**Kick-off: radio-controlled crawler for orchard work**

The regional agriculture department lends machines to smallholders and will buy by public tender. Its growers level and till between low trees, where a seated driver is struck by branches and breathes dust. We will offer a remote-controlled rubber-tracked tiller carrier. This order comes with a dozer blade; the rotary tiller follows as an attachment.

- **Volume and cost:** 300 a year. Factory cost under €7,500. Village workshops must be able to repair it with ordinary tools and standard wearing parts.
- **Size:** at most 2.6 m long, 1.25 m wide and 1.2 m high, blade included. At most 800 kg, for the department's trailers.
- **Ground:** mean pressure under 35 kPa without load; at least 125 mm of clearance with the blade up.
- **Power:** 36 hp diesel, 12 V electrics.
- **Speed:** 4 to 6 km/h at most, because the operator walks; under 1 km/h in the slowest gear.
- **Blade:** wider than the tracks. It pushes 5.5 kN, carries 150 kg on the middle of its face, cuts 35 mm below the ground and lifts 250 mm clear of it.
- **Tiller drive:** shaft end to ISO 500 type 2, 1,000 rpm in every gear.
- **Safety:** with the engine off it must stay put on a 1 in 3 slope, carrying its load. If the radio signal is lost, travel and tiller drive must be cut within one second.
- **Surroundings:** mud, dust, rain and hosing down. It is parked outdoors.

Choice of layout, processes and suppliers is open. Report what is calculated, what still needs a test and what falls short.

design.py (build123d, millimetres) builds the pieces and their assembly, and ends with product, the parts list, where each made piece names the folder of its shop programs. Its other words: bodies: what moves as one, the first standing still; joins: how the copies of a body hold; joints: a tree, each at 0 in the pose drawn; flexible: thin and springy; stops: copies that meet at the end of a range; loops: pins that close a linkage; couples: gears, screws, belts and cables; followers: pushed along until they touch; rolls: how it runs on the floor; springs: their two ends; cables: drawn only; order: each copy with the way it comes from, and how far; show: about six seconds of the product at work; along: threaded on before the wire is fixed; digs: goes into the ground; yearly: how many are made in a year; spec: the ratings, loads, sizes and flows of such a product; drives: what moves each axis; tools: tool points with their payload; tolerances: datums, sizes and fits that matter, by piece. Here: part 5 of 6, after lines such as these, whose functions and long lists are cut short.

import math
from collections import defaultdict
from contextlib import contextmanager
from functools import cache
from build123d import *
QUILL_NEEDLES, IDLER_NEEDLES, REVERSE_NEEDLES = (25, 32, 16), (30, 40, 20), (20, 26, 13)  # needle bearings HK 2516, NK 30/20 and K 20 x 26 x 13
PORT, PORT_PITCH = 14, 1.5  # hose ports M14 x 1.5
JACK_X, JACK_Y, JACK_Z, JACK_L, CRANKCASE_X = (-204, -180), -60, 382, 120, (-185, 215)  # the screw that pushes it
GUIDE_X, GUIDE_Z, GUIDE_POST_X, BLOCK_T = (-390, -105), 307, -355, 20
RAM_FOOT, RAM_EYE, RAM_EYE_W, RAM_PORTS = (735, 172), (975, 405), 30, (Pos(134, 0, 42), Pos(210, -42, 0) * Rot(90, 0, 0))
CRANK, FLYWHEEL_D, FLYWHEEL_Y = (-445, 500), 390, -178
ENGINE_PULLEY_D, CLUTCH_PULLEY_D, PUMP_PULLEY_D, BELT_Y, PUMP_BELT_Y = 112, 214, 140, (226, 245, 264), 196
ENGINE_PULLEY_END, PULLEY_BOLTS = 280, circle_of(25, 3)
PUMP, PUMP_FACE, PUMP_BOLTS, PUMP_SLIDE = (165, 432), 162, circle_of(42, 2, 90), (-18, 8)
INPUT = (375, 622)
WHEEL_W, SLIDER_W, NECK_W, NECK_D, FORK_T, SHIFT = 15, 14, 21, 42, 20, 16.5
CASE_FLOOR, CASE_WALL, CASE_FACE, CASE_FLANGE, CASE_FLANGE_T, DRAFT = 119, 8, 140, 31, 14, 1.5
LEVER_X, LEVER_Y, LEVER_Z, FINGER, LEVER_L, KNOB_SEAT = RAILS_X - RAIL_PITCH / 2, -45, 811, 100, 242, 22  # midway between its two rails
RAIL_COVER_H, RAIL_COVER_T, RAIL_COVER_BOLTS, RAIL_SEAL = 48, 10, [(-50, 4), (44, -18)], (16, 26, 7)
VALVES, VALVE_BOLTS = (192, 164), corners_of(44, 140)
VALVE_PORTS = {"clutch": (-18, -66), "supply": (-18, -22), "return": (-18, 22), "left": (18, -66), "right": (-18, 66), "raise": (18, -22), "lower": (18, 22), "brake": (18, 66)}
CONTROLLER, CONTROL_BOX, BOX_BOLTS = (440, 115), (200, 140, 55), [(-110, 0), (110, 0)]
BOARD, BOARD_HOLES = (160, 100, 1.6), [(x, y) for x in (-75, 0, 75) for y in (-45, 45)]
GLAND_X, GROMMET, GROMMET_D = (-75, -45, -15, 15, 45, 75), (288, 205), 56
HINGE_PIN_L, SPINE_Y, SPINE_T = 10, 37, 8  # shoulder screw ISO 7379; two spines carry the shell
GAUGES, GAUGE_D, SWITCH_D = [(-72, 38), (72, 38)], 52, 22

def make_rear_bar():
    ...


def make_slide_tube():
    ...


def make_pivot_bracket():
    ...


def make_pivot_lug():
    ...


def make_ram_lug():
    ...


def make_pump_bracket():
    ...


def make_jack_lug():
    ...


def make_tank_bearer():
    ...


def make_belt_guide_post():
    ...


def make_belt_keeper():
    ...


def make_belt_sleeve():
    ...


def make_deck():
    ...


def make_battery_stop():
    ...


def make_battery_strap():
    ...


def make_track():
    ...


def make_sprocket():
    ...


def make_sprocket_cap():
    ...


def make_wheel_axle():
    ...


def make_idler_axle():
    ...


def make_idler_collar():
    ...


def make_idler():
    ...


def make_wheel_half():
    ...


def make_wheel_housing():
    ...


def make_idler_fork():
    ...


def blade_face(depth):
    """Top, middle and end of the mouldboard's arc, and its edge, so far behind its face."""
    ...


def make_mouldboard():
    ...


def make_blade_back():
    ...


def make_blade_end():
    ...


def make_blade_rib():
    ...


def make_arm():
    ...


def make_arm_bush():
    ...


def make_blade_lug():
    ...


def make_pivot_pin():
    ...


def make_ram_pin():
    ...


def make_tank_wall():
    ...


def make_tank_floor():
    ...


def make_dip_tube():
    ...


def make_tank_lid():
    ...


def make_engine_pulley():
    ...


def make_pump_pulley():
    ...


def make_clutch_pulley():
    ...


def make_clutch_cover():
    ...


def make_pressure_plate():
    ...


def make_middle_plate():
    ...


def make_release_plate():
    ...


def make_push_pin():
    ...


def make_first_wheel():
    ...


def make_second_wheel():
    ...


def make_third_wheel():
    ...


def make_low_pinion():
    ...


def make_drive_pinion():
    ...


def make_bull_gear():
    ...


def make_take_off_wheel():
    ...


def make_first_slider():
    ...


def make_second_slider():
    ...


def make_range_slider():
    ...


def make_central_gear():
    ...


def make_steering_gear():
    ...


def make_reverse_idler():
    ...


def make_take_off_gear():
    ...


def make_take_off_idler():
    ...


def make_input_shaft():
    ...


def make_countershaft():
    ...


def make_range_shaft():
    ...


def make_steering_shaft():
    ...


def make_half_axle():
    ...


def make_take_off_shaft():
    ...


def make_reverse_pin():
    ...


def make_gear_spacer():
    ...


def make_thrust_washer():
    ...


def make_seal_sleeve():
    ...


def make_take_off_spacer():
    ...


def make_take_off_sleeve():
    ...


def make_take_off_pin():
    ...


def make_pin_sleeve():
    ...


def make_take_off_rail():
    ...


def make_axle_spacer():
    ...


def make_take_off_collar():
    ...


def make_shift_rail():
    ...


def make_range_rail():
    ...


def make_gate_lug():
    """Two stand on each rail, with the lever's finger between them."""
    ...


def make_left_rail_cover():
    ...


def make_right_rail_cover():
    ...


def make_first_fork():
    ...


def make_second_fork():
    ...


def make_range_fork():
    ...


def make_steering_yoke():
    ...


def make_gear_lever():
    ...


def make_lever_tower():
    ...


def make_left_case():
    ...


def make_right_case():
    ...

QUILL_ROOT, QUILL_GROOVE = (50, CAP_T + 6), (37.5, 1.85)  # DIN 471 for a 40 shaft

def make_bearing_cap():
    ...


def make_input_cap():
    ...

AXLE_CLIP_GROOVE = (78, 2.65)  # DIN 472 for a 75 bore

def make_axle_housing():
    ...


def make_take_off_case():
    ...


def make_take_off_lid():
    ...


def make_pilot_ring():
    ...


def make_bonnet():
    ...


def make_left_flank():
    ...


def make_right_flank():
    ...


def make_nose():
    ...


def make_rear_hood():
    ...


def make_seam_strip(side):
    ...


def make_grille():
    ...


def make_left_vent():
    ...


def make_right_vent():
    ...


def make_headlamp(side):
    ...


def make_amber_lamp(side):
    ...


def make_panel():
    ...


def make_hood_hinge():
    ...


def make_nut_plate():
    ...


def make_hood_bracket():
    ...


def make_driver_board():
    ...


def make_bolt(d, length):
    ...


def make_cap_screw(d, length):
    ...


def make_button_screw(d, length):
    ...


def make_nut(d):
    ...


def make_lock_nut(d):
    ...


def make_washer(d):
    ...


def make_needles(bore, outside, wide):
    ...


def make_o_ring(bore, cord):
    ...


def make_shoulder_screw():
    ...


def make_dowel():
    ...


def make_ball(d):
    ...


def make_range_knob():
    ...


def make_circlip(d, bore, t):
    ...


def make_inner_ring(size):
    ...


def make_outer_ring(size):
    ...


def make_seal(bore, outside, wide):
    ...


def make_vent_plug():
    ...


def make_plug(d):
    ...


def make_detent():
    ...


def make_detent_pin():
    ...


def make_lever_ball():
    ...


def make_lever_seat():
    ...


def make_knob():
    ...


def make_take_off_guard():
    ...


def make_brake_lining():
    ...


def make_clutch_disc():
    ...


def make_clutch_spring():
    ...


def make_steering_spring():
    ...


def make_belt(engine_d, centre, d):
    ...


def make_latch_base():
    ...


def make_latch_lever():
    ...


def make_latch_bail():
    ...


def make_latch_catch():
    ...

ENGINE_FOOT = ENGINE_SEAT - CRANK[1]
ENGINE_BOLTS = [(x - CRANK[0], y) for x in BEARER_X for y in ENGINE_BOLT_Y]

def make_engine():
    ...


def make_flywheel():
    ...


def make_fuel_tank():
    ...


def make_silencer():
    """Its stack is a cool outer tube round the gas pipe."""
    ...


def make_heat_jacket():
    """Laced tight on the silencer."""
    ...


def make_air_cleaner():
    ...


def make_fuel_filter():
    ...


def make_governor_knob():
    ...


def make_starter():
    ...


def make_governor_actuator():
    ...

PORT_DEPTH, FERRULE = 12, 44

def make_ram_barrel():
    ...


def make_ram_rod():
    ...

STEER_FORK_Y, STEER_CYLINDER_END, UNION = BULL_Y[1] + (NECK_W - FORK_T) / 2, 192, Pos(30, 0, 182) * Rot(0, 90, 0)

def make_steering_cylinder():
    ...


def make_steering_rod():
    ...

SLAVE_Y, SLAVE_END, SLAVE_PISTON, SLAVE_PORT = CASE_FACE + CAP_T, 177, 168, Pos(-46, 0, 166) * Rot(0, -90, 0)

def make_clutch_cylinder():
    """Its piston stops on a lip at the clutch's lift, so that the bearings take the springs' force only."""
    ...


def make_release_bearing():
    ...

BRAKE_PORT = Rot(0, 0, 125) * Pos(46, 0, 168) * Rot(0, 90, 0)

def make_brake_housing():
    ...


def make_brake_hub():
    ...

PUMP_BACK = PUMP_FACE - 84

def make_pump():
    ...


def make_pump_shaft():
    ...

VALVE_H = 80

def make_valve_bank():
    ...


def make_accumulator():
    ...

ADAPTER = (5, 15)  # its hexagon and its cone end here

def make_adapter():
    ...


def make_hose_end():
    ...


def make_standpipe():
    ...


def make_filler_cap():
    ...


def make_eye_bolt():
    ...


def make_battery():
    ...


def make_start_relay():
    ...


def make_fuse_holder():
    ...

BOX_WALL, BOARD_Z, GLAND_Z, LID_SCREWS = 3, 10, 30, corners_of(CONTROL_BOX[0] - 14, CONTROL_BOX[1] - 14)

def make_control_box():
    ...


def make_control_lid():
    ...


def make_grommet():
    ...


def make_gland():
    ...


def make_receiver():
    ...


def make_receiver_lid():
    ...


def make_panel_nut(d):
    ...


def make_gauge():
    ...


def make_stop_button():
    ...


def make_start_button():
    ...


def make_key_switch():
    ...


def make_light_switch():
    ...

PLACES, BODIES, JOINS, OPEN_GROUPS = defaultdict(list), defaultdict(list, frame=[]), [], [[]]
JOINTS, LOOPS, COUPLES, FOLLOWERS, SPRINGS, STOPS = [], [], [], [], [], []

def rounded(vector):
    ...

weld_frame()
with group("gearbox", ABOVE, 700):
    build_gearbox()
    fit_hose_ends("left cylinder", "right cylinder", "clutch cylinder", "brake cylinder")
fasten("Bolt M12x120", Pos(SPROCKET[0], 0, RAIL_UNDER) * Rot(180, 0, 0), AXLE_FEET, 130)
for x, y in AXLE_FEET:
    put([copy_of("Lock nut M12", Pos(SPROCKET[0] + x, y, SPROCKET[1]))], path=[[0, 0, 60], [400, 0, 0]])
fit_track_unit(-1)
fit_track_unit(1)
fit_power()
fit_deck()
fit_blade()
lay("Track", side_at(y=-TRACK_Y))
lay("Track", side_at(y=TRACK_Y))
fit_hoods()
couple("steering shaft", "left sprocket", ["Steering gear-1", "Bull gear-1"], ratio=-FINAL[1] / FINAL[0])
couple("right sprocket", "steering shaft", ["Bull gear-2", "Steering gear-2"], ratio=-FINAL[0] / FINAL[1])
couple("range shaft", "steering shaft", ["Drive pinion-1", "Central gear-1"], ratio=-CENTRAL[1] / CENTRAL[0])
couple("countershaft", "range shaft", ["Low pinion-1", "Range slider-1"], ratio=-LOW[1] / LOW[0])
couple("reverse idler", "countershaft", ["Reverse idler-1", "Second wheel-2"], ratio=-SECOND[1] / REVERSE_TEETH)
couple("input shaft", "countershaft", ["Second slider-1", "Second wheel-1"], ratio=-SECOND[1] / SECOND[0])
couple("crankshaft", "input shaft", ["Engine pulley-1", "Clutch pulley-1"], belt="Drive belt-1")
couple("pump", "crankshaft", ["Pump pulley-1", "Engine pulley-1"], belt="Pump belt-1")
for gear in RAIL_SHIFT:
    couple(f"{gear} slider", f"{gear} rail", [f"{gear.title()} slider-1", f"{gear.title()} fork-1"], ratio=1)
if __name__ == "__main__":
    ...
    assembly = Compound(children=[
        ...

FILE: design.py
        *[place * make_pump_bracket() for place in PLACES["Pump bracket"]],  # Pump bracket
        *[place * make_belt_guide_post() for place in PLACES["Belt guide post"]],  # Belt guide post
        *[place * make_tank_bearer() for place in PLACES["Tank bearer"]],  # Tank bearer
        *[place * make_slide_tube() for place in PLACES["Slide tube"]],  # Slide tube
        *[place * make_idler_fork() for place in PLACES["Idler fork"]],  # Idler fork
        *[place * make_belt_sleeve() for place in PLACES["Belt sleeve"]],  # Belt sleeve
        *[place * make_belt_keeper() for place in PLACES["Belt keeper"]],  # Belt keeper
        *[place * make_battery_stop() for place in PLACES["Battery stop"]],  # Battery stop
        *[place * make_battery_strap() for place in PLACES["Battery strap"]],  # Battery strap
        *[place * make_deck() for place in PLACES["Deck"]],  # Deck
        *[place * make_hood_bracket() for place in PLACES["Hood bracket"]],  # Hood bracket
        *[place * make_hood_hinge() for place in PLACES["Hood hinge"]],  # Hood hinge
        *[place * make_tank_floor() for place in PLACES["Tank floor"]],  # Tank floor
        *[place * make_tank_wall() for place in PLACES["Tank wall"]],  # Tank wall
        *[place * make_tank_lid() for place in PLACES["Tank lid"]],  # Tank lid
        *[place * make_blade_back() for place in PLACES["Blade back"]],  # Blade back
        *[place * make_blade_rib() for place in PLACES["Blade rib"]],  # Blade rib
        *[place * make_blade_end() for place in PLACES["Blade end"]],  # Blade end
        *[place * make_arm() for place in PLACES["Arm"]],  # Arm
        *[place * make_rear_bar() for place in PLACES["Rear bar"]],  # Rear bar
        *[place * make_pivot_lug() for place in PLACES["Pivot lug"]],  # Pivot lug
        *[place * make_ram_lug() for place in PLACES["Ram lug"]],  # Ram lug
        *[place * make_pivot_bracket() for place in PLACES["Pivot bracket"]],  # Pivot bracket
        *[place * make_blade_lug() for place in PLACES["Blade lug"]],  # Blade lug
        *[place * make_arm_bush() for place in PLACES["Arm bush"]],  # Arm bush
        *[place * make_mouldboard() for place in PLACES["Mouldboard"]],  # Mouldboard
        *[place * make_steering_yoke() for place in PLACES["Steering yoke"]],  # Steering yoke
        *[place * make_release_plate() for place in PLACES["Release plate"]],  # Release plate
        *[place * make_sprocket() for place in PLACES["Sprocket"]],  # Sprocket
        *[place * make_gear_lever() for place in PLACES["Gear lever"]],  # Gear lever
        *[place * make_pivot_pin() for place in PLACES["Pivot pin"]],  # Pivot pin
        *[place * make_ram_pin() for place in PLACES["Ram pin"]],  # Ram pin
        *[place * make_sprocket_cap() for place in PLACES["Sprocket cap"]],  # Sprocket cap
        *[place * make_wheel_axle() for place in PLACES["Wheel axle"]],  # Wheel axle
        *[place * make_idler_axle() for place in PLACES["Idler axle"]],  # Idler axle
        *[place * make_idler_collar() for place in PLACES["Idler collar"]],  # Idler collar
        *[place * make_gear_spacer() for place in PLACES["Gear spacer"]],  # Gear spacer
        *[place * make_thrust_washer() for place in PLACES["Thrust washer"]],  # Thrust washer
        *[place * make_seal_sleeve() for place in PLACES["Seal sleeve"]],  # Seal sleeve
        *[place * make_take_off_spacer() for place in PLACES["Take-off spacer"]],  # Take-off spacer
        *[place * make_take_off_collar() for place in PLACES["Take-off collar"]],  # Take-off collar
        *[place * make_pilot_ring() for place in PLACES["Pilot ring"]],  # Pilot ring
        *[place * make_push_pin() for place in PLACES["Push pin"]],  # Push pin
        *[place * make_middle_plate() for place in PLACES["Middle plate"]],  # Middle plate
        *[place * make_pressure_plate() for place in PLACES["Pressure plate"]],  # Pressure plate
        *[place * make_input_shaft() for place in PLACES["Input shaft"]],  # Input shaft
        *[place * make_countershaft() for place in PLACES["Countershaft"]],  # Countershaft
        *[place * make_range_shaft() for place in PLACES["Range shaft"]],  # Range shaft
        *[place * make_steering_shaft() for place in PLACES["Steering shaft"]],  # Steering shaft
        *[place * make_half_axle() for place in PLACES["Half axle"]],  # Half axle
        *[place * make_take_off_shaft() for place in PLACES["Take-off shaft"]],  # Take-off shaft
        *[place * make_reverse_pin() for place in PLACES["Reverse pin"]],  # Reverse pin
        *[place * make_first_wheel() for place in PLACES["First wheel"]],  # First wheel
        *[place * make_second_wheel() for place in PLACES["Second wheel"]],  # Second wheel
        *[place * make_third_wheel() for place in PLACES["Third wheel"]],  # Third wheel
        *[place * make_low_pinion() for place in PLACES["Low pinion"]],  # Low pinion
        *[place * make_drive_pinion() for place in PLACES["Drive pinion"]],  # Drive pinion
        *[place * make_bull_gear() for place in PLACES["Bull gear"]],  # Bull gear
        *[place * make_first_slider() for place in PLACES["First slider"]],  # First slider
        *[place * make_second_slider() for place in PLACES["Second slider"]],  # Second slider
        *[place * make_range_slider() for place in PLACES["Range slider"]],  # Range slider
        *[place * make_central_gear() for place in PLACES["Central gear"]],  # Central gear
        *[place * make_steering_gear() for place in PLACES["Steering gear"]],  # Steering gear
        *[place * make_reverse_idler() for place in PLACES["Reverse idler"]],  # Reverse idler
        *[place * make_take_off_gear() for place in PLACES["Take-off gear"]],  # Take-off gear
        *[place * make_take_off_wheel() for place in PLACES["Take-off wheel"]],  # Take-off wheel
        *[place * make_shift_rail() for place in PLACES["Shift rail"]],  # Shift rail
        *[place * make_range_rail() for place in PLACES["Range rail"]],  # Range rail
        *[place * make_gate_lug() for place in PLACES["Gate lug"]],  # Gate lug
        *[place * make_first_fork() for place in PLACES["First fork"]],  # First fork
        *[place * make_second_fork() for place in PLACES["Second fork"]],  # Second fork
        *[place * make_range_fork() for place in PLACES["Range fork"]],  # Range fork
        *[place * make_wheel_half() for place in PLACES["Wheel half"]],  # Wheel half
        *[place * make_wheel_housing() for place in PLACES["Wheel housing"]],  # Wheel housing
        *[place * make_idler() for place in PLACES["Idler"]],  # Idler
        *[place * make_engine_pulley() for place in PLACES["Engine pulley"]],  # Engine pulley
        *[place * make_pump_pulley() for place in PLACES["Pump pulley"]],  # Pump pulley
        *[place * make_clutch_pulley() for place in PLACES["Clutch pulley"]],  # Clutch pulley
        *[place * make_left_case() for place in PLACES["Left case"]],  # Left case
        *[place * make_right_case() for place in PLACES["Right case"]],  # Right case
        *[place * make_bearing_cap() for place in PLACES["Bearing cap"]],  # Bearing cap
        *[place * make_input_cap() for place in PLACES["Input cap"]],  # Input cap
        *[place * make_axle_housing() for place in PLACES["Axle housing"]],  # Axle housing
        *[place * make_take_off_case() for place in PLACES["Take-off case"]],  # Take-off case
        *[place * make_take_off_lid() for place in PLACES["Take-off lid"]],  # Take-off lid
        *[place * make_lever_tower() for place in PLACES["Lever tower"]],  # Lever tower
        *[place * make_left_rail_cover() for place in PLACES["Left rail cover"]],  # Left rail cover
        *[place * make_right_rail_cover() for place in PLACES["Right rail cover"]],  # Right rail cover
        *[place * make_clutch_cover() for place in PLACES["Clutch cover"]],  # Clutch cover
        *[place * make_clutch_spring() for place in PLACES["Clutch spring"]],  # Clutch spring
        *[place * make_steering_spring() for place in PLACES["Steering spring"]],  # Steering spring
        *[place * make_bonnet() for place in PLACES["Bonnet"]],  # Bonnet
        *[place * make_left_flank() for place in PLACES["Left flank"]],  # Left flank
        *[place * make_right_flank() for place in PLACES["Right flank"]],  # Right flank
        *[place * make_nose() for place in PLACES["Nose"]],  # Nose
        *[place * make_rear_hood() for place in PLACES["Rear hood"]],  # Rear hood
        *[place * make_panel() for place in PLACES["Panel"]],  # Panel
        *[place * make_dip_tube() for place in PLACES["Dip tube"]],  # Dip tube
        *[place * make_nut_plate() for place in PLACES["Nut plate"]],  # Nut plate
        *[place * make_grille() for place in PLACES["Grille"]],  # Grille
        *[place * make_left_vent() for place in PLACES["Left vent"]],  # Left vent
        *[place * make_right_vent() for place in PLACES["Right vent"]],  # Right vent
        *[place * make_driver_board() for place in PLACES["Driver board"]],  # Driver board
        *[place * make_jack_lug() for place in PLACES["Jack lug"]],  # Jack lug
        *[place * make_axle_spacer() for place in PLACES["Axle spacer"]],  # Axle spacer
        *[place * make_take_off_idler() for place in PLACES["Take-off idler"]],  # Take-off idler
        *[place * make_take_off_pin() for place in PLACES["Take-off pin"]],  # Take-off pin
        *[place * make_take_off_rail() for place in PLACES["Take-off rail"]],  # Take-off rail
        *[place * make_take_off_sleeve() for place in PLACES["Take-off sleeve"]],  # Take-off sleeve
        *[place * make_pin_sleeve() for place in PLACES["Pin sleeve"]],  # Pin sleeve
        *[place * make_bolt(6, 20) for place in PLACES["Bolt M6x20"]],  # Bolt M6x20
        *[place * make_bolt(8, 12) for place in PLACES["Bolt M8x12"]],  # Bolt M8x12
        *[place * make_bolt(8, 16) for place in PLACES["Bolt M8x16"]],  # Bolt M8x16
        *[place * make_bolt(8, 20) for place in PLACES["Bolt M8x20"]],  # Bolt M8x20
        *[place * make_bolt(10, 25) for place in PLACES["Bolt M10x25"]],  # Bolt M10x25
        *[place * make_bolt(10, 70) for place in PLACES["Bolt M10x70"]],  # Bolt M10x70
        *[place * make_bolt(12, 25) for place in PLACES["Bolt M12x25"]],  # Bolt M12x25
        *[place * make_bolt(12, 30) for place in PLACES["Bolt M12x30"]],  # Bolt M12x30
        *[place * make_bolt(12, 100) for place in PLACES["Bolt M12x100"]],  # Bolt M12x100
        *[place * make_bolt(12, 120) for place in PLACES["Bolt M12x120"]],  # Bolt M12x120
        *[place * make_bolt(8, 20) for place in PLACES["Painted bolt M8x20"]],  # Painted bolt M8x20
        *[place * make_bolt(8, 25) for place in PLACES["Painted bolt M8x25"]],  # Painted bolt M8x25
        *[place * make_bolt(20, 200) for place in PLACES["Tension screw"]],  # Tension screw
        *[place * make_cap_screw(3, 8) for place in PLACES["Cap screw M3x8"]],  # Cap screw M3x8
        *[place * make_cap_screw(10, 30) for place in PLACES["Cap screw M10x30"]],  # Cap screw M10x30
        *[place * make_button_screw(4, 8) for place in PLACES["Button screw M4x8"]],  # Button screw M4x8
        *[place * make_button_screw(4, 12) for place in PLACES["Button screw M4x12"]],  # Button screw M4x12
        *[place * make_button_screw(6, 16) for place in PLACES["Button screw M6x16"]],  # Button screw M6x16
        *[place * make_button_screw(6, 12) for place in PLACES["Hood screw"]],  # Hood screw
        *[place * make_washer(6) for place in PLACES["Washer M6"]],  # Washer M6
        *[place * make_washer(12) for place in PLACES["Washer M12"]],  # Washer M12
        *[place * make_lock_nut(4) for place in PLACES["Lock nut M4"]],  # Lock nut M4
        *[place * make_lock_nut(6) for place in PLACES["Lock nut M6"]],  # Lock nut M6
        *[place * make_lock_nut(8) for place in PLACES["Lock nut M8"]],  # Lock nut M8
        *[place * make_lock_nut(12) for place in PLACES["Lock nut M12"]],  # Lock nut M12
        *[place * make_lock_nut(20) for place in PLACES["Lock nut M20"]],  # Lock nut M20
        *[place * make_nut(20) for place in PLACES["Nut M20"]],  # Nut M20
        *[place * make_shoulder_screw() for place in PLACES["Shoulder screw"]],  # Shoulder screw
        *[place * make_dowel() for place in PLACES["Dowel"]],  # Dowel
        *[place * make_circlip(18.6, 14.3, 1) for place in PLACES["Circlip 15"]],  # Circlip 15
        *[place * make_circlip(22, 17, 1.2) for place in PLACES["Circlip 18"]],  # Circlip 18
        *[place * make_ball(7) for place in PLACES["Interlock ball"]],  # Interlock ball
        *[place * make_seal(*RAIL_SEAL) for place in PLACES["Rail seal"]],  # Rail seal
        *[place * make_range_knob() for place in PLACES["Range knob"]],  # Range knob
        *[place * make_plug(14) for place in PLACES["Bleed plug"]],  # Bleed plug
        *[place * make_circlip(31, 23.9, 1.2) for place in PLACES["Circlip 25"]],  # Circlip 25
        *[place * make_circlip(39, 30.3, 1.5) for place in PLACES["Circlip 32"]],  # Circlip 32
        *[place * make_inner_ring(6203) for place in PLACES["Bearing 6203 2RS inner ring"]],  # Bearing 6203 2RS inner ring
        *[place * make_outer_ring(6203) for place in PLACES["Bearing 6203 2RS outer ring"]],  # Bearing 6203 2RS outer ring
        *[place * make_inner_ring(6205) for place in PLACES["Bearing 6205 2RS inner ring"]],  # Bearing 6205 2RS inner ring
        *[place * make_outer_ring(6205) for place in PLACES["Bearing 6205 2RS outer ring"]],  # Bearing 6205 2RS outer ring
        *[place * make_inner_ring(6205) for place in PLACES["Bearing 6205 inner ring"]],  # Bearing 6205 inner ring
        *[place * make_outer_ring(6205) for place in PLACES["Bearing 6205 outer ring"]],  # Bearing 6205 outer ring
        *[place * make_inner_ring(6207) for place in PLACES["Bearing 6207 inner ring"]],  # Bearing 6207 inner ring
        *[place * make_outer_ring(6207) for place in PLACES["Bearing 6207 outer ring"]],  # Bearing 6207 outer ring
        *[place * make_seal(35, 52, 7) for place in PLACES["Wheel seal"]],  # Wheel seal
        *[place * make_seal(55, 75, 8) for place in PLACES["Axle seal"]],  # Axle seal
        *[place * make_seal(25, 40, 7) for place in PLACES["Input seal"]],  # Input seal
        *[place * make_seal(35, 52, 7) for place in PLACES["Take-off seal"]],  # Take-off seal
        *[place * make_plug(16) for place in PLACES["Oil plug"]],  # Oil plug
        *[place * make_detent() for place in PLACES["Detent"]],  # Detent
        *[place * make_detent_pin() for place in PLACES["Detent pin"]],  # Detent pin
        *[place * make_lever_seat() for place in PLACES["Lever seat"]],  # Lever seat
        *[place * make_lever_ball() for place in PLACES["Lever ball"]],  # Lever ball
        *[place * make_knob() for place in PLACES["Knob"]],  # Knob
        *[place * make_brake_lining() for place in PLACES["Brake lining"]],  # Brake lining
        *[place * make_clutch_disc() for place in PLACES["Clutch disc"]],  # Clutch disc
        *[place * make_belt(ENGINE_PULLEY_D, INPUT, CLUTCH_PULLEY_D) for place in PLACES["Drive belt"]],  # Drive belt
        *[place * make_belt(PUMP_PULLEY_D, PUMP, PUMP_PULLEY_D) for place in PLACES["Pump belt"]],  # Pump belt
        *[place * make_track() for place in PLACES["Track"]],  # Track
        *[place * make_latch_base() for place in PLACES["Latch base"]],  # Latch base
        *[place * make_latch_lever() for place in PLACES["Latch lever"]],  # Latch lever
        *[place * make_latch_bail() for place in PLACES["Latch bail"]],  # Latch bail
        *[place * make_latch_catch() for place in PLACES["Latch catch"]],  # Latch catch
        *[place * make_engine() for place in PLACES["Engine"]],  # Engine
        *[place * make_flywheel() for place in PLACES["Flywheel"]],  # Flywheel
        *[place * make_fuel_tank() for place in PLACES["Fuel tank"]],  # Fuel tank
        *[place * make_silencer() for place in PLACES["Silencer"]],  # Silencer
        *[place * make_air_cleaner() for place in PLACES["Air cleaner"]],  # Air cleaner
        *[place * make_fuel_filter() for place in PLACES["Fuel filter"]],  # Fuel filter
        *[place * make_governor_knob() for place in PLACES["Governor knob"]],  # Governor knob
        *[place * make_starter() for place in PLACES["Starter"]],  # Starter
        *[place * make_governor_actuator() for place in PLACES["Governor actuator"]],  # Governor actuator
        *[place * make_ram_barrel() for place in PLACES["Ram barrel"]],  # Ram barrel
        *[place * make_ram_rod() for place in PLACES["Ram rod"]],  # Ram rod
        *[place * make_steering_cylinder() for place in PLACES["Steering cylinder"]],  # Steering cylinder
        *[place * make_steering_rod() for place in PLACES["Steering rod"]],  # Steering rod
        *[place * make_clutch_cylinder() for place in PLACES["Clutch cylinder"]],  # Clutch cylinder
        *[place * make_release_bearing() for place in PLACES["Release bearing"]],  # Release bearing
        *[place * make_pump() for place in PLACES["Pump"]],  # Pump
        *[place * make_pump_shaft() for place in PLACES["Pump shaft"]],  # Pump shaft
        *[place * make_valve_bank() for place in PLACES["Valve bank"]],  # Valve bank
        *[place * make_hose_end() for place in PLACES["Hose end"]],  # Hose end
        *[place * make_filler_cap() for place in PLACES["Filler cap"]],  # Filler cap
        *[place * make_eye_bolt() for place in PLACES["Eye bolt"]],  # Eye bolt
        *[place * make_battery() for place in PLACES["Battery"]],  # Battery
        *[place * make_fuse_holder() for place in PLACES["Fuse holder"]],  # Fuse holder
        *[place * make_control_box() for place in PLACES["Control box"]],  # Control box
        *[place * make_control_lid() for place in PLACES["Control lid"]],  # Control lid
        *[place * make_gland() for place in PLACES["Cable gland"]],  # Cable gland
        *[place * make_receiver() for place in PLACES["Receiver"]],  # Receiver
        *[place * make_receiver_lid() for place in PLACES["Receiver lid"]],  # Receiver lid
        *[place * make_gauge() for place in PLACES["Gauge"]],  # Gauge
        *[place * make_start_button() for place in PLACES["Start button"]],  # Start button
        *[place * make_stop_button() for place in PLACES["Stop button"]],  # Stop button
        *[place * make_key_switch() for place in PLACES["Key switch"]],  # Key switch
        *[place * make_light_switch() for place in PLACES["Light switch"]],  # Light switch
        *[place * make_panel_nut(GAUGE_D) for place in PLACES["Gauge nut"]],  # Gauge nut
        *[place * make_panel_nut(SWITCH_D) for place in PLACES["Switch nut"]],  # Switch nut
        *[place * make_headlamp(-1) for place in PLACES["Left headlamp"]],  # Left headlamp
        *[place * make_amber_lamp(-1) for place in PLACES["Left amber lamp"]],  # Left amber lamp
        *[place * make_headlamp(1) for place in PLACES["Right headlamp"]],  # Right headlamp
        *[place * make_amber_lamp(1) for place in PLACES["Right amber lamp"]],  # Right amber lamp
        *[place * make_grommet() for place in PLACES["Grommet"]],  # Grommet
        *[place * make_standpipe() for place in PLACES["Standpipe"]],  # Standpipe
        *[place * make_bolt(6, 12) for place in PLACES["Bolt M6x12"]],  # Bolt M6x12
        *[place * make_bolt(10, JACK_L) for place in PLACES["Bolt M10x120"]],  # Bolt M10x120
        *[place * make_bolt(8, 55) for place in PLACES["Painted bolt M8x55"]],  # Painted bolt M8x55
        *[place * make_cap_screw(8, 30) for place in PLACES["Cap screw M8x30"]],  # Cap screw M8x30
        *[place * make_cap_screw(8, 50) for place in PLACES["Cap screw M8x50"]],  # Cap screw M8x50
        *[place * make_nut(10) for place in PLACES["Nut M10"]],  # Nut M10
        *[place * make_washer(20) for place in PLACES["Washer M20"]],  # Washer M20
        *[place * make_circlip(48, QUILL_GROOVE[0], 1.75) for place in PLACES["Circlip 40"]],  # Circlip 40
        *[place * make_circlip(AXLE_CLIP_GROOVE[0], 67, 2.5) for place in PLACES["Circlip 75"]],  # Circlip 75
        *[place * make_inner_ring(6208) for place in PLACES["Bearing 6208 2RS inner ring"]],  # Bearing 6208 2RS inner ring
        *[place * make_outer_ring(6208) for place in PLACES["Bearing 6208 2RS outer ring"]],  # Bearing 6208 2RS outer ring
        *[place * make_inner_ring(6009) for place in PLACES["Bearing 6009 inner ring"]],  # Bearing 6009 inner ring
        *[place * make_outer_ring(6009) for place in PLACES["Bearing 6009 outer ring"]],  # Bearing 6009 outer ring
        *[place * make_needles(*QUILL_NEEDLES) for place in PLACES["Quill needles"]],  # Quill needles
        *[place * make_needles(*IDLER_NEEDLES) for place in PLACES["Idler needles"]],  # Idler needles
        *[place * make_needles(*REVERSE_NEEDLES) for place in PLACES["Reverse needles"]],  # Reverse needles
        *[place * make_o_ring(45, 2) for place in PLACES["Sleeve O-ring"]],  # Sleeve O-ring
        *[place * make_vent_plug() for place in PLACES["Vent plug"]],  # Vent plug
        *[place * make_detent() for place in PLACES["Neutral switch"]],  # Neutral switch
        *[place * make_detent_pin() for place in PLACES["Neutral switch pin"]],  # Neutral switch pin
        *[place * make_brake_housing() for place in PLACES["Brake housing"]],  # Brake housing
        *[place * make_brake_hub() for place in PLACES["Brake hub"]],  # Brake hub
        *[place * make_take_off_guard() for place in PLACES["Take-off guard"]],  # Take-off guard
        *[place * make_adapter() for place in PLACES["Port adapter"]],  # Port adapter
        *[place * make_accumulator() for place in PLACES["Accumulator"]],  # Accumulator
        *[place * make_heat_jacket() for place in PLACES["Heat jacket"]],  # Heat jacket
        *[place * make_start_relay() for place in PLACES["Start relay"]],  # Start relay
        *[place * make_seam_strip(-1) for place in PLACES["Left seam strip"]],  # Left seam strip
        *[place * make_seam_strip(1) for place in PLACES["Right seam strip"]],  # Right seam strip
        *[place * make_nut(12) for place in PLACES["Nut M12"]],  # Nut M12
    ])

STEEL, STRONG_STEEL, SHAFT_STEEL, TOUGH_STEEL, GEAR_STEEL, IRON = "mild steel S235", "structural steel S355", "steel C45", "alloy steel 42CrMo4", "case-hardening steel 16MnCr5", "cast iron"
BLACK, GREY, BLUE, TEAL, LIGHT_TEAL, RED, ZINC, OILED = "#131416 paint", "#3c3d40 paint", "#101a88 paint", "#16384e paint", "#25618a paint", "#d02a30 plastic", "zinc steel", "blackened steel"
DIESEL = "horizontal single-cylinder diesel engine 26.5 kW at 2200 rpm, with tank, silencer, air cleaner, 12 V starter motor, alternator, run solenoid and governor actuator with its two reversing relays"
LIFT_CYLINDER = "hydraulic cylinder 50/28 x 54, eye ends for 25 mm pins, 180 bar"
PULL_CYLINDER = "screw-in hydraulic pull cylinder 25/16 x 11, 160 bar, with a swivel union for 6 mm pipe"
SLAVE_CYLINDER = "concentric hydraulic clutch cylinder 54/43 with release bearing and stroke stop, 160 bar"
SPRING_BRAKE = "spring-applied wet multi-disc brake 100 N m, released by oil at 30 to 160 bar, splined hub 25 x 18 teeth"
VALVE_BANK = "hydraulic solenoid seat valve bank, 4 sections, coils 12 V 26 W, with accumulator unloading valve 130 to 150 bar, 160 bar relief, return filter and pilot check valve"
NEUTRAL_SWITCH = "spring plunger M10 x 42, 60 N, with limit switch 12 V 1 A"
GEAR_PUMP = "hydraulic gear pump 2 cm3, 200 bar"
LATCH_UNIT = "toggle latch 100 x 30, wire bail, 1000 N"
ENCLOSURE = "flanged enclosure 200 x 140 x 55, IP65"
RADIO = "radio receiver 433 MHz, 12 V 2 W, 10 outputs that drop 0.5 s after signal loss"


def tapped(d, pitch, points, z0, z1):
    return [{"male": False, "d": d, "pitch": pitch, "from": [*at, z0], "to": [*at, z1]} for at in points]


def ports(places):
    return [{"male": False, "d": PORT, "pitch": PORT_PITCH, "from": rounded(at.position), "to": rounded((at * Pos(0, 0, -PORT_DEPTH)).position)} for at in places]


def stud(d, pitch, z0, z1):
    return [{"male": True, "d": d, "pitch": pitch, "from": [0, 0, z0], "to": [0, 0, z1]}]


SWIVEL_THREAD = tapped(PORT, PORT_PITCH, [(0, 0)], ADAPTER[0] + 2, ADAPTER[1])
BLADE_EDGE = [blade_face(0)[1][0], 0, blade_face(0)[1][1]]
PUSH = -400
product = {
    "name": "Remote-controlled 36 hp crawler tiller with dozer blade",
    "yearly": 300,
    "pieces": {
        "Tie tube": {"folder": "tie_tube", "material": STEEL, "finish": BLACK},
        "Rail": {"folder": "rail", "material": STEEL, "finish": BLACK},
        "Engine bearer": {"folder": "engine_bearer", "material": STEEL, "finish": BLACK},
        "Track beam": {"folder": "track_beam", "material": STEEL, "finish": BLACK},
        "Beam sleeve": {"folder": "beam_sleeve", "material": STEEL, "finish": BLACK},
        "Rail sleeve": {"folder": "rail_sleeve", "material": STEEL, "finish": BLACK},
        "Outrigger": {"folder": "outrigger", "material": STEEL, "finish": BLACK},
        "Post": {"folder": "post", "material": STEEL, "finish": BLACK},
        "Tube end": {"folder": "tube_end", "material": STEEL, "finish": BLACK},
        "Guide post": {"folder": "guide_post", "material": STEEL, "finish": BLACK},
        "Guide end": {"folder": "guide_end", "material": STEEL, "finish": BLACK, "threads": tapped(20, 2.5, [(0, 0)], BLOCK_T, 0)},
        "Guide tube": {"folder": "guide_tube", "material": STEEL, "finish": BLACK},
        "Rear pad": {"folder": "rear_pad", "material": STEEL, "finish": BLACK},
        "Nose beam": {"folder": "nose_beam", "material": STEEL, "finish": BLACK},
        "Loom bracket": {"folder": "loom_bracket", "material": STEEL, "finish": BLACK},
        "Hood spine": {"folder": "hood_spine", "material": STEEL, "finish": BLACK},
        "Spine pad": {"folder": "spine_pad", "material": STEEL, "finish": BLACK},
        "Platform": {"folder": "platform", "material": STEEL, "finish": BLACK},
        "Bumper": {"folder": "bumper", "material": STEEL, "finish": BLACK},
        "Hinge lug": {"folder": "hinge_lug", "material": STEEL, "finish": BLACK},
        "Mast": {"folder": "mast", "material": STEEL, "finish": BLACK},
        "Mast head": {"folder": "mast_head", "material": STEEL, "finish": BLACK},
        "Pump bracket": {"folder": "pump_bracket", "material": STEEL, "finish": BLACK},
        "Belt guide post": {"folder": "belt_guide_post", "material": STEEL, "finish": BLACK},
        "Tank bearer": {"folder": "tank_bearer", "material": STEEL, "finish": BLACK},

        "Slide tube": {"folder": "slide_tube", "material": STEEL, "finish": BLACK},
        "Idler fork": {"folder": "idler_fork", "material": STEEL, "finish": BLACK},
        "Belt sleeve": {"folder": "belt_sleeve", "material": STEEL, "finish": BLACK},
        "Belt keeper": {"folder": "belt_keeper", "material": STEEL, "finish": BLACK},
        "Battery stop": {"folder": "battery_stop", "material": STEEL, "finish": BLACK},
        "Battery strap": {"folder": "battery_strap", "material": STEEL, "finish": BLACK},
        "Deck": {"folder": "deck", "material": STEEL, "finish": BLACK},
        "Hood bracket": {"folder": "hood_bracket", "material": STEEL, "finish": BLACK},
        "Hood hinge": {"folder": "hood_hinge", "material": STEEL, "finish": BLACK},
        "Tank floor": {"folder": "tank_floor", "material": STEEL, "finish": BLACK},
        "Tank wall": {"folder": "tank_wall", "material": STEEL, "finish": BLACK},
        "Tank lid": {"folder": "tank_lid", "material": STEEL, "finish": BLACK},
        "Blade back": {"folder": "blade_back", "material": STEEL, "finish": BLACK},
        "Blade rib": {"folder": "blade_rib", "material": STEEL, "finish": BLACK},
        "Blade end": {"folder": "blade_end", "material": STEEL, "finish": BLACK},
        "Arm": {"folder": "arm", "material": STEEL, "finish": BLACK},
        "Rear bar": {"folder": "rear_bar", "material": STRONG_STEEL, "finish": BLACK},
        "Pivot lug": {"folder": "pivot_lug", "material": STRONG_STEEL, "finish": BLACK},
        "Ram lug": {"folder": "ram_lug", "material": STRONG_STEEL, "finish": BLACK},
        "Pivot bracket": {"folder": "pivot_bracket", "material": STRONG_STEEL, "finish": BLACK},
        "Blade lug": {"folder": "blade_lug", "material": STRONG_STEEL, "finish": BLACK},
        "Arm bush": {"folder": "arm_bush", "material": STRONG_STEEL, "finish": BLACK},
        "Mouldboard": {"folder": "mouldboard", "material": STRONG_STEEL, "finish": BLACK},
        "Steering yoke": {"folder": "steering_yoke", "material": STRONG_STEEL, "finish": OILED},
        "Release plate": {"folder": "release_plate", "material": STRONG_STEEL, "finish": OILED},
        "Sprocket": {"folder": "sprocket", "material": SHAFT_STEEL, "finish": BLACK},
        "Gear lever": {"folder": "gear_lever", "material": SHAFT_STEEL, "finish": BLACK},
        "Pivot pin": {"folder": "pivot_pin", "material": SHAFT_STEEL, "finish": ZINC},
        "Ram pin": {"folder": "ram_pin", "material": SHAFT_STEEL, "finish": ZINC},
        "Sprocket cap": {"folder": "sprocket_cap", "material": SHAFT_STEEL, "finish": ZINC},
        "Wheel axle": {"folder": "wheel_axle", "material": SHAFT_STEEL, "finish": OILED},
        "Idler axle": {"folder": "idler_axle", "material": SHAFT_STEEL, "finish": OILED},
        "Idler collar": {"folder": "idler_collar", "material": SHAFT_STEEL, "finish": OILED},
        "Gear spacer": {"folder": "gear_spacer", "material": SHAFT_STEEL, "finish": OILED},
        "Thrust washer": {"folder": "thrust_washer", "material": SHAFT_STEEL, "finish": OILED},
        "Seal sleeve": {"folder": "seal_sleeve", "material": SHAFT_STEEL, "finish": OILED},
        "Take-off spacer": {"folder": "take_off_spacer", "material": SHAFT_STEEL, "finish": OILED},
        "Take-off collar": {"folder": "take_off_collar", "material": SHAFT_STEEL, "finish": OILED},
        "Pilot ring": {"folder": "pilot_ring", "material": SHAFT_STEEL, "finish": OILED},
        "Push pin": {"folder": "push_pin", "material": SHAFT_STEEL, "finish": OILED},
        "Middle plate": {"folder": "middle_plate", "material": SHAFT_STEEL, "finish": OILED},
        "Pressure plate": {"folder": "pressure_plate", "material": SHAFT_STEEL, "finish": OILED},
        "Input shaft": {"folder": "input_shaft", "material": TOUGH_STEEL, "finish": OILED},
        "Countershaft": {"folder": "countershaft", "material": TOUGH_STEEL, "finish": OILED},
        "Range shaft": {"folder": "range_shaft", "material": TOUGH_STEEL, "finish": OILED},
        "Steering shaft": {"folder": "steering_shaft", "material": TOUGH_STEEL, "finish": OILED},
        "Half axle": {"folder": "half_axle", "material": TOUGH_STEEL, "finish": OILED},
        "Take-off shaft": {"folder": "take_off_shaft", "material": TOUGH_STEEL, "finish": OILED},
        "Reverse pin": {"folder": "reverse_pin", "material": GEAR_STEEL, "finish": OILED},
        "First wheel": {"folder": "first_wheel", "material": GEAR_STEEL, "finish": OILED},
        "Second wheel": {"folder": "second_wheel", "material": GEAR_STEEL, "finish": OILED},
        "Third wheel": {"folder": "third_wheel", "material": GEAR_STEEL, "finish": OILED},
        "Low pinion": {"folder": "low_pinion", "material": GEAR_STEEL, "finish": OILED},
        "Drive pinion": {"folder": "drive_pinion", "material": GEAR_STEEL, "finish": OILED},
        "Bull gear": {"folder": "bull_gear", "material": GEAR_STEEL, "finish": OILED},
        "First slider": {"folder": "first_slider", "material": GEAR_STEEL, "finish": OILED},
        "Second slider": {"folder": "second_slider", "material": GEAR_STEEL, "finish": OILED},
        "Range slider": {"folder": "range_slider", "material": GEAR_STEEL, "finish": OILED},
        "Central gear": {"folder": "central_gear", "material": GEAR_STEEL, "finish": OILED},
        "Steering gear": {"folder": "steering_gear", "material": GEAR_STEEL, "finish": OILED},
        "Reverse idler": {"folder": "reverse_idler", "material": GEAR_STEEL, "finish": OILED},
        "Take-off gear": {"folder": "take_off_gear", "material": GEAR_STEEL, "finish": OILED},
        "Take-off wheel": {"folder": "take_off_wheel", "material": GEAR_STEEL, "finish": OILED},
        "Shift rail": {"folder": "shift_rail", "material": GEAR_STEEL, "finish": OILED},
        "Range rail": {"folder": "range_rail", "material": GEAR_STEEL, "finish": OILED},
        "Gate lug": {"folder": "gate_lug", "material": GEAR_STEEL, "finish": OILED},
        "First fork": {"folder": "first_fork", "material": GEAR_STEEL, "finish": OILED},
        "Second fork": {"folder": "second_fork", "material": GEAR_STEEL, "finish": OILED},
        "Range fork": {"folder": "range_fork", "material": GEAR_STEEL, "finish": OILED},
        "Wheel half": {"folder": "wheel_half", "material": IRON, "finish": BLACK},
        "Wheel housing": {"folder": "wheel_housing", "material": IRON, "finish": BLACK},
        "Idler": {"folder": "idler", "material": IRON, "finish": BLACK},
        "Engine pulley": {"folder": "engine_pulley", "material": IRON, "finish": GREY},
        "Pump pulley": {"folder": "pump_pulley", "material": IRON, "finish": GREY},
        "Clutch pulley": {"folder": "clutch_pulley", "material": IRON, "finish": GREY},
        "Left case": {"folder": "left_case", "material": IRON, "finish": TEAL},
        "Right case": {"folder": "right_case", "material": IRON, "finish": TEAL},
        "Bearing cap": {"folder": "bearing_cap", "material": IRON, "finish": TEAL},
        "Input cap": {"folder": "input_cap", "material": SHAFT_STEEL, "finish": TEAL},
        "Axle housing": {"folder": "axle_housing", "material": IRON, "finish": TEAL},
        "Take-off case": {"folder": "take_off_case", "material": IRON, "finish": TEAL},
        "Take-off lid": {"folder": "take_off_lid", "material": IRON, "finish": TEAL},
        "Lever tower": {"folder": "lever_tower", "material": IRON, "finish": TEAL},
        "Left rail cover": {"folder": "left_rail_cover", "material": IRON, "finish": TEAL},
        "Right rail cover": {"folder": "right_rail_cover", "material": IRON, "finish": TEAL},
        "Clutch cover": {"folder": "clutch_cover", "material": IRON, "finish": LIGHT_TEAL},
        "Clutch spring": {"folder": "clutch_spring", "material": "spring steel", "finish": OILED},
        "Steering spring": {"folder": "steering_spring", "material": "spring steel", "finish": OILED},
        "Bonnet": {"folder": "bonnet", "material": "ABS", "finish": BLUE},
        "Left flank": {"folder": "left_flank", "material": "ABS", "finish": BLUE},
        "Right flank": {"folder": "right_flank", "material": "ABS", "finish": BLUE},
        "Nose": {"folder": "nose", "material": "ABS", "finish": BLUE},
        "Rear hood": {"folder": "rear_hood", "material": "ABS", "finish": BLUE},
        "Panel": {"folder": "panel", "material": STEEL, "finish": BLUE},
        "Dip tube": {"folder": "dip_tube", "material": STEEL, "finish": "steel"},
        "Nut plate": {"folder": "nut_plate", "material": STEEL, "finish": ZINC},
        "Grille": {"folder": "grille", "material": "PA12", "finish": "black plastic"},
        "Left vent": {"folder": "left_vent", "material": "PA12", "finish": "black plastic"},
        "Right vent": {"folder": "right_vent", "material": "PA12", "finish": "black plastic"},
        "Driver board": {"folder": "driver_board", "material": "FR4", "finish": "green plastic"},
        "Jack lug": {"folder": "jack_lug", "material": STEEL, "finish": BLACK},
        "Axle spacer": {"folder": "axle_spacer", "material": SHAFT_STEEL, "finish": OILED},
        "Take-off idler": {"folder": "take_off_idler", "material": GEAR_STEEL, "finish": OILED},
        "Take-off pin": {"folder": "take_off_pin", "material": GEAR_STEEL, "finish": OILED},
        "Take-off rail": {"folder": "take_off_rail", "material": TOUGH_STEEL, "finish": OILED},
        "Take-off sleeve": {"folder": "take_off_sleeve", "material": SHAFT_STEEL, "finish": OILED},
        "Pin sleeve": {"folder": "pin_sleeve", "material": SHAFT_STEEL, "finish": OILED},
        "Bolt M6x20": {"bought": "ISO4017 M6x20"},
        "Bolt M8x12": {"bought": "ISO4017 M8x12"},
        "Bolt M8x16": {"bought": "ISO4017 M8x16"},
        "Bolt M8x20": {"bought": "ISO4017 M8x20"},
        "Bolt M10x25": {"bought": "ISO4017 M10x25"},
        "Bolt M10x70": {"bought": "ISO4017 M10x70"},
        "Bolt M12x25": {"bought": "ISO4017 M12x25"},
        "Bolt M12x30": {"bought": "ISO4017 M12x30"},
        "Bolt M12x100": {"bought": "ISO4017 M12x100"},
        "Bolt M12x120": {"bought": "ISO4017 M12x120"},
        "Painted bolt M8x20": {"bought": "ISO4017 M8x20", "finish": LIGHT_TEAL},
        "Painted bolt M8x25": {"bought": "ISO4017 M8x25", "finish": LIGHT_TEAL},
        "Tension screw": {"bought": "ISO4017 M20x200", "finish": "blackened steel"},
        "Cap screw M3x8": {"bought": "ISO4762 M3x8"},
        "Cap screw M10x30": {"bought": "ISO4762 M10x30"},
        "Button screw M4x8": {"bought": "ISO7380 M4x8"},
        "Button screw M4x12": {"bought": "ISO7380 M4x12"},
        "Button screw M6x16": {"bought": "ISO7380 M6x16", "finish": ZINC},
        "Hood screw": {"bought": "ISO7380 M6x12", "finish": BLUE},
        "Washer M6": {"bought": "ISO7089 M6", "finish": BLUE},
        "Washer M12": {"bought": "ISO7089 M12"},
        "Lock nut M4": {"bought": "ISO10511 M4"},
        "Lock nut M6": {"bought": "ISO7040 M6"},
        "Lock nut M8": {"bought": "ISO7040 M8"},
        "Lock nut M12": {"bought": "ISO7040 M12"},
        "Lock nut M20": {"bought": "ISO7040 M20", "finish": OILED},
        "Nut M20": {"bought": "ISO4032 M20", "finish": "blackened steel"},
        "Shoulder screw": {"bought": "shoulder screw ISO 7379 10 x 10, M8", "material": "steel", "finish": ZINC, "grams": 21, "threads": stud(8, 1.25, -HINGE_PIN_L, -HINGE_PIN_L - 13)},
        "Dowel": {"bought": "ISO2338 8x24"},
        "Circlip 15": {"bought": "shaft circlip DIN 471 15 x 1", "material": "spring steel", "finish": OILED, "grams": 1, "flexible": True},
        "Circlip 18": {"bought": "shaft circlip DIN 471 18 x 1.2", "material": "spring steel", "finish": OILED, "grams": 1, "flexible": True},
        "Interlock ball": {"bought": "BALL 7"},
        "Rail seal": {"bought": "rod wiper seal 16 x 26 x 7, nbr", "material": "rubber NBR", "finish": "black rubber", "grams": 5},
        "Range knob": {"bought": "ball knob DIN 319 32, M8", "material": "bakelite", "finish": "black plastic", "grams": 22, "threads": tapped(8, 1.25, [(0, 0)], 0, 18)},
        "Bleed plug": {"bought": "screw plug DIN 910 M14 x 1.5 with sealing ring", "material": "steel", "finish": OILED, "grams": 25, "threads": stud(PORT, PORT_PITCH, 0, -11)},
        "Circlip 25": {"bought": "shaft circlip DIN 471 25 x 1.2", "material": "spring steel", "finish": OILED, "grams": 2, "flexible": True},
        "Circlip 32": {"bought": "shaft circlip DIN 471 32 x 1.5", "material": "spring steel", "finish": OILED, "grams": 4, "flexible": True},
        "Bearing 6203 2RS inner ring": {"bought": "sealed deep groove ball bearing 6203 2RS, 17 x 40 x 12", "material": "steel", "finish": "steel", "grams": 22},
        "Bearing 6203 2RS outer ring": {"bought": "sealed deep groove ball bearing 6203 2RS, 17 x 40 x 12", "material": "steel", "finish": "steel", "grams": 43},
        "Bearing 6205 2RS inner ring": {"bought": "sealed deep groove ball bearing 6205 2RS, 25 x 52 x 15", "material": "steel", "finish": "steel", "grams": 45},
        "Bearing 6205 2RS outer ring": {"bought": "sealed deep groove ball bearing 6205 2RS, 25 x 52 x 15", "material": "steel", "finish": "steel", "grams": 85},
        "Bearing 6205 inner ring": {"bought": "BEARING 6205"},
        "Bearing 6205 outer ring": {"bought": "BEARING 6205"},
        "Bearing 6207 inner ring": {"bought": "deep groove ball bearing 6207, 35 x 72 x 17", "material": "steel", "finish": "steel", "grams": 90},
        "Bearing 6207 outer ring": {"bought": "deep groove ball bearing 6207, 35 x 72 x 17", "material": "steel", "finish": "steel", "grams": 200},
        "Wheel seal": {"bought": "rotary shaft seal 35 x 52 x 7, type A, nbr", "material": "rubber NBR", "finish": "black rubber", "grams": 12},
        "Axle seal": {"bought": "rotary shaft seal 55 x 75 x 8, type A, nbr", "material": "rubber NBR", "finish": "black rubber", "grams": 12},
        "Input seal": {"bought": "rotary shaft seal 25 x 40 x 7, type A, nbr", "material": "rubber NBR", "finish": "black rubber", "grams": 12},
        "Take-off seal": {"bought": "rotary shaft seal 35 x 52 x 7, type A, nbr", "material": "rubber NBR", "finish": "black rubber", "grams": 12},
        "Oil plug": {"bought": "screw plug DIN 910 M16 x 1.5 with sealing ring", "material": "steel", "finish": ZINC, "grams": 35, "threads": stud(16, 1.5, 0, -11)},
        "Detent": {"bought": "spring plunger M10 x 42, 60 N", "material": "steel", "finish": "blackened steel", "grams": 16, "threads": stud(10, 1.5, 0, -40)},
        "Detent pin": {"bought": "spring plunger M10 x 42, 60 N", "material": "steel", "finish": "steel", "grams": 3},
        "Lever seat": {"bought": "spherical plain bearing GE15 FO 2RS", "material": "steel", "finish": "steel", "grams": 22},
        "Lever ball": {"bought": "spherical plain bearing GE15 FO 2RS", "material": "steel", "finish": "steel", "grams": 28},
        "Knob": {"bought": "ball knob 48, M12", "material": "bakelite", "finish": RED, "grams": 70, "threads": tapped(12, 1.75, [(0, 0)], -KNOB_SEAT, 0)},
        "Brake lining": {"bought": "wet friction lining 84 x 54 x 3", "material": "bakelite", "finish": "brown plastic", "grams": 20},
        "Clutch disc": {"bought": "dry clutch disc 146 with splined hub 25 x 18 teeth", "material": "steel", "finish": "brown plastic", "grams": 330},
        "Drive belt": {"bought": "cogged V-belt BX, 17 x 11, inside length 2134", "material": "rubber", "finish": "black rubber", "grams": 400, "flexible": True},
        "Pump belt": {"bought": "cogged V-belt BX, 17 x 11, inside length 1626", "material": "rubber", "finish": "black rubber", "grams": 310, "flexible": True},
        "Track": {"bought": "endless rubber track 180 x 72 x 41 with steel cores and cords", "material": "rubber", "finish": "#2e2e30 rubber", "grams": 25000, "flexible": True},
        "Latch base": {"bought": LATCH_UNIT, "material": "steel", "finish": "chrome", "grams": 25},
        "Latch lever": {"bought": LATCH_UNIT, "material": "steel", "finish": "chrome", "grams": 22},
        "Latch bail": {"bought": LATCH_UNIT, "material": "steel", "finish": "chrome", "grams": 9},
        "Latch catch": {"bought": "catch plate for toggle latch 100", "material": "steel", "finish": "chrome", "grams": 8},
        "Engine": {"bought": DIESEL, "material": "cast iron", "finish": "#3f6273 paint", "grams": 128000, "threads": tapped(12, 1.75, ENGINE_BOLTS, ENGINE_FOOT, ENGINE_FOOT + 28)},
        "Flywheel": {"bought": DIESEL, "material": "cast iron", "finish": "#1b2c38 paint", "grams": 48000, "threads": tapped(10, 1.5, PULLEY_BOLTS, -FLYWHEEL_Y, -FLYWHEEL_Y - 22)},
        "Fuel tank": {"bought": DIESEL, "material": "steel", "finish": "#8f1d1d paint", "grams": 12000},
        "Silencer": {"bought": DIESEL, "material": "steel", "finish": "#77746e paint", "grams": 3500},
        "Air cleaner": {"bought": DIESEL, "material": "steel", "finish": BLACK, "grams": 2000},
        "Fuel filter": {"bought": DIESEL, "material": "steel", "finish": "#1f3f8f paint", "grams": 500},
        "Governor knob": {"bought": DIESEL, "material": "steel", "finish": RED, "grams": 60},
        "Starter": {"bought": DIESEL, "material": "steel", "finish": BLACK, "grams": 5500},
        "Governor actuator": {"bought": DIESEL, "material": "steel", "finish": BLACK, "grams": 900},
        "Ram barrel": {"bought": LIFT_CYLINDER, "material": "steel", "finish": BLACK, "grams": 3100, "threads": ports(RAM_PORTS)},
        "Ram rod": {"bought": LIFT_CYLINDER, "material": "steel", "finish": "chrome", "grams": 1900},
        "Steering cylinder": {"bought": PULL_CYLINDER, "material": "steel", "finish": BLACK, "grams": 420, "threads": stud(24, 1.5, CASE_FACE, CASE_FLOOR + 3) + tapped(PORT, PORT_PITCH, [(0, 0)], STEER_CYLINDER_END, STEER_CYLINDER_END - PORT_DEPTH)},
        "Steering rod": {"bought": PULL_CYLINDER, "material": "steel", "finish": "chrome", "grams": 200, "threads": stud(10, 1.5, STEER_FORK_Y + FORK_T, STEER_FORK_Y + 2)},
        "Clutch cylinder": {"bought": SLAVE_CYLINDER, "material": "aluminium", "finish": BLACK, "grams": 350, "threads": ports([SLAVE_PORT])},
        "Release bearing": {"bought": SLAVE_CYLINDER, "material": "steel", "finish": "steel", "grams": 220},
        "Pump": {"bought": GEAR_PUMP, "material": "aluminium", "finish": GREY, "grams": 1500, "threads": tapped(8, 1.25, PUMP_BOLTS, PUMP_FACE, PUMP_FACE - 16) + tapped(PORT, PORT_PITCH, [(-17, 0), (17, 0)], PUMP_BACK, PUMP_BACK + PORT_DEPTH)},
        "Pump shaft": {"bought": GEAR_PUMP, "material": "steel", "finish": "steel", "grams": 300, "threads": stud(12, 1.75, PUMP_BELT_Y + 10, PUMP_BELT_Y + 31)},
        "Valve bank": {"bought": VALVE_BANK, "material": "steel", "finish": BLACK, "grams": 6500, "threads": tapped(8, 1.25, VALVE_BOLTS, 0, -15) + ports([Pos()]) + tapped(PORT, PORT_PITCH, VALVE_PORTS.values(), -VALVE_H, PORT_DEPTH - VALVE_H)},
        "Hose end": {"bought": "crimped hose end with swivel nut M14 x 1.5, 24 degree cone", "material": "steel", "finish": "brass", "grams": 70, "threads": SWIVEL_THREAD},
        "Filler cap": {"bought": "filler breather cap M24 x 1.5", "material": "steel", "finish": ZINC, "grams": 120, "threads": stud(24, 1.5, 0, -8)},
        "Eye bolt": {"bought": "eye bolt DIN 580 M10", "material": "steel", "finish": ZINC, "grams": 110, "threads": stud(10, 1.5, 0, -12)},
        "Battery": {"bought": "lead starter battery 12 V 60 Ah, case L2", "material": "PP", "finish": "black plastic", "grams": 15000},
        "Fuse holder": {"bought": "battery pole clamp with isolator and 20 A fuse", "material": "PA6", "finish": RED, "grams": 150},
        "Control box": {"bought": ENCLOSURE, "material": "ABS", "finish": "grey plastic", "grams": 230, "threads": tapped(3, 0.5, BOARD_HOLES, BOARD_Z, 2) + tapped(4, 0.7, LID_SCREWS, CONTROL_BOX[2], CONTROL_BOX[2] - 12)
                        + [{"male": False, "d": 16, "pitch": 1.5, "from": [x, CONTROL_BOX[1] / 2, GLAND_Z], "to": [x, CONTROL_BOX[1] / 2 - BOX_WALL, GLAND_Z]} for x in GLAND_X]},
        "Control lid": {"bought": "lid with seal for enclosure 200 x 140", "material": "ABS", "finish": "grey plastic", "grams": 110},
        "Cable gland": {"bought": "cable gland M16 x 1.5", "material": "PA6", "finish": "black plastic", "grams": 8, "threads": stud(16, 1.5, 0, -8)},
        "Receiver": {"bought": RADIO, "material": "ABS", "finish": "#55565c plastic", "grams": 330},
        "Receiver lid": {"bought": RADIO, "material": "ABS", "finish": "#e8955a plastic", "grams": 90},
        "Gauge": {"bought": "electric panel gauge 52, 12 V", "material": "ABS", "finish": "black plastic", "grams": 110, "threads": stud(GAUGE_D, 1.5, 0, -20)},
        "Start button": {"bought": "push button 22, 12 V 5 A", "material": "PA6", "finish": RED, "grams": 55, "threads": stud(SWITCH_D, 1, 0, -16)},
        "Stop button": {"bought": "emergency stop button 22, head 40, 1 NC, 12 V 20 A", "material": "PA6", "finish": RED, "grams": 55, "threads": stud(SWITCH_D, 1, 0, -16)},
        "Key switch": {"bought": "key switch 22, 12 V 30 A", "material": "PA6", "finish": "black plastic", "grams": 55, "threads": stud(SWITCH_D, 1, 0, -16)},
        "Light switch": {"bought": "rotary switch 22, 12 V 10 A", "material": "PA6", "finish": "black plastic", "grams": 55, "threads": stud(SWITCH_D, 1, 0, -16)},
        "Gauge nut": {"bought": "ring nut M52 x 1.5", "material": "PA6", "finish": "black plastic", "grams": 6, "threads": tapped(GAUGE_D, 1.5, [(0, 0)], 0, 6)},
        "Switch nut": {"bought": "ring nut M22 x 1", "material": "PA6", "finish": "black plastic", "grams": 3, "threads": tapped(SWITCH_D, 1, [(0, 0)], 0, 6)},
        "Left headlamp": {"bought": "tractor LED headlamp, left, 12 V 10 W", "material": "PC", "finish": "#e4e8ee plastic", "grams": 260},
        "Left amber lamp": {"bought": "amber LED side lamp, left, 12 V 1 W", "material": "PC", "finish": "#f08a24 plastic", "grams": 45},
        "Right headlamp": {"bought": "tractor LED headlamp, right, 12 V 10 W", "material": "PC", "finish": "#e4e8ee plastic", "grams": 260},
        "Right amber lamp": {"bought": "amber LED side lamp, right, 12 V 1 W", "material": "PC", "finish": "#f08a24 plastic", "grams": 45},
        "Grommet": {"bought": "cable grommet 56 x 4", "material": "rubber EPDM", "finish": "black rubber", "grams": 10},
        "Standpipe": {"bought": "capped elbow standpipe with swivel nut M14 x 1.5", "material": "steel", "finish": "brass", "grams": 75, "threads": SWIVEL_THREAD},
        "Bolt M6x12": {"bought": "ISO4017 M6x12"},
        "Bolt M10x120": {"bought": "ISO4017 M10x120"},
        "Painted bolt M8x55": {"bought": "ISO4017 M8x55", "finish": LIGHT_TEAL},
        "Cap screw M8x30": {"bought": "ISO4762 M8x30"},
        "Cap screw M8x50": {"bought": "ISO4762 M8x50"},
        "Nut M10": {"bought": "ISO4032 M10"},
        "Washer M20": {"bought": "ISO7089 M20", "finish": OILED},
        "Circlip 40": {"bought": "shaft circlip DIN 471 40 x 1.75", "material": "spring steel", "finish": OILED, "grams": 6, "flexible": True},
        "Circlip 75": {"bought": "bore circlip DIN 472 75 x 2.5", "material": "spring steel", "finish": OILED, "grams": 19, "flexible": True},
        "Bearing 6208 2RS inner ring": {"bought": "sealed deep groove ball bearing 6208 2RS, 40 x 80 x 18", "material": "steel", "finish": "steel", "grams": 130},
        "Bearing 6208 2RS outer ring": {"bought": "sealed deep groove ball bearing 6208 2RS, 40 x 80 x 18", "material": "steel", "finish": "steel", "grams": 240},
        "Bearing 6009 inner ring": {"bought": "deep groove ball bearing 6009, 45 x 75 x 16", "material": "steel", "finish": "steel", "grams": 80},
        "Bearing 6009 outer ring": {"bought": "deep groove ball bearing 6009, 45 x 75 x 16", "material": "steel", "finish": "steel", "grams": 165},
        "Quill needles": {"bought": "sealed drawn cup needle bearing HK 2516 2RS, 25 x 32 x 16", "material": "steel", "finish": "steel", "grams": 27},
        "Idler needles": {"bought": "needle bearing NK 30/20, 30 x 40 x 20", "material": "steel", "finish": "steel", "grams": 65},
        "Reverse needles": {"bought": "needle bearing cage K 20 x 26 x 13", "material": "steel", "finish": "steel", "grams": 12},
        "Sleeve O-ring": {"bought": "O-ring 45 x 2, nbr", "material": "rubber NBR", "finish": "black rubber", "grams": 1},
        "Vent plug": {"bought": "breather plug M16 x 1.5 with sealing ring", "material": "steel", "finish": OILED, "grams": 38, "threads": stud(16, 1.5, 0, -11)},
        "Neutral switch": {"bought": NEUTRAL_SWITCH, "material": "steel", "finish": OILED, "grams": 18, "threads": stud(10, 1.5, 0, -40)},
        "Neutral switch pin": {"bought": NEUTRAL_SWITCH, "material": "steel", "finish": "steel", "grams": 3},
        "Brake housing": {"bought": SPRING_BRAKE, "material": "steel", "finish": TEAL, "grams": 1400, "threads": ports([BRAKE_PORT])},
        "Brake hub": {"bought": SPRING_BRAKE, "material": "steel", "finish": "steel", "grams": 380},
        "Take-off guard": {"bought": "flanged guard cap for a power take-off stub 35", "material": "steel", "finish": TEAL, "grams": 280},
        "Port adapter": {"bought": "straight stud coupling ISO 8434-1 L8, M14 x 1.5", "material": "steel", "finish": "brass", "grams": 30, "threads": stud(PORT, PORT_PITCH, 0, -10) + stud(PORT, PORT_PITCH, *ADAPTER)},
        "Accumulator": {"bought": "diaphragm accumulator 0.16 l, 210 bar, precharged to 90 bar", "material": "steel", "finish": BLACK, "grams": 1000, "threads": stud(PORT, PORT_PITCH, 0, -10)},
        "Heat jacket": {"bought": "laced exhaust jacket of glass-fibre felt, 12 thick, 750 C", "material": "glass-fibre felt", "finish": "#9a9a98 paint", "grams": 350},
        "Start relay": {"bought": "starter relay 12 V 70 A, coil 0.5 A", "material": "PA6", "finish": "black plastic", "grams": 70},
        "Left seam strip": {"bought": "sealing strip 5 x 4, epdm", "material": "rubber EPDM", "finish": "black rubber", "grams": 5},
        "Right seam strip": {"bought": "sealing strip 5 x 4, epdm", "material": "rubber EPDM", "finish": "black rubber", "grams": 5},
        "Nut M12": {"bought": "ISO4032 M12", "finish": OILED},
    },
    "bodies": BODIES,
    "joins": JOINS,
    "joints": JOINTS,
    "loops": LOOPS,
    "couples": COUPLES,
    "followers": FOLLOWERS,
    "springs": SPRINGS,
    "stops": STOPS,
    "tolerances": {"together": [["Left case", "Right case"]]},
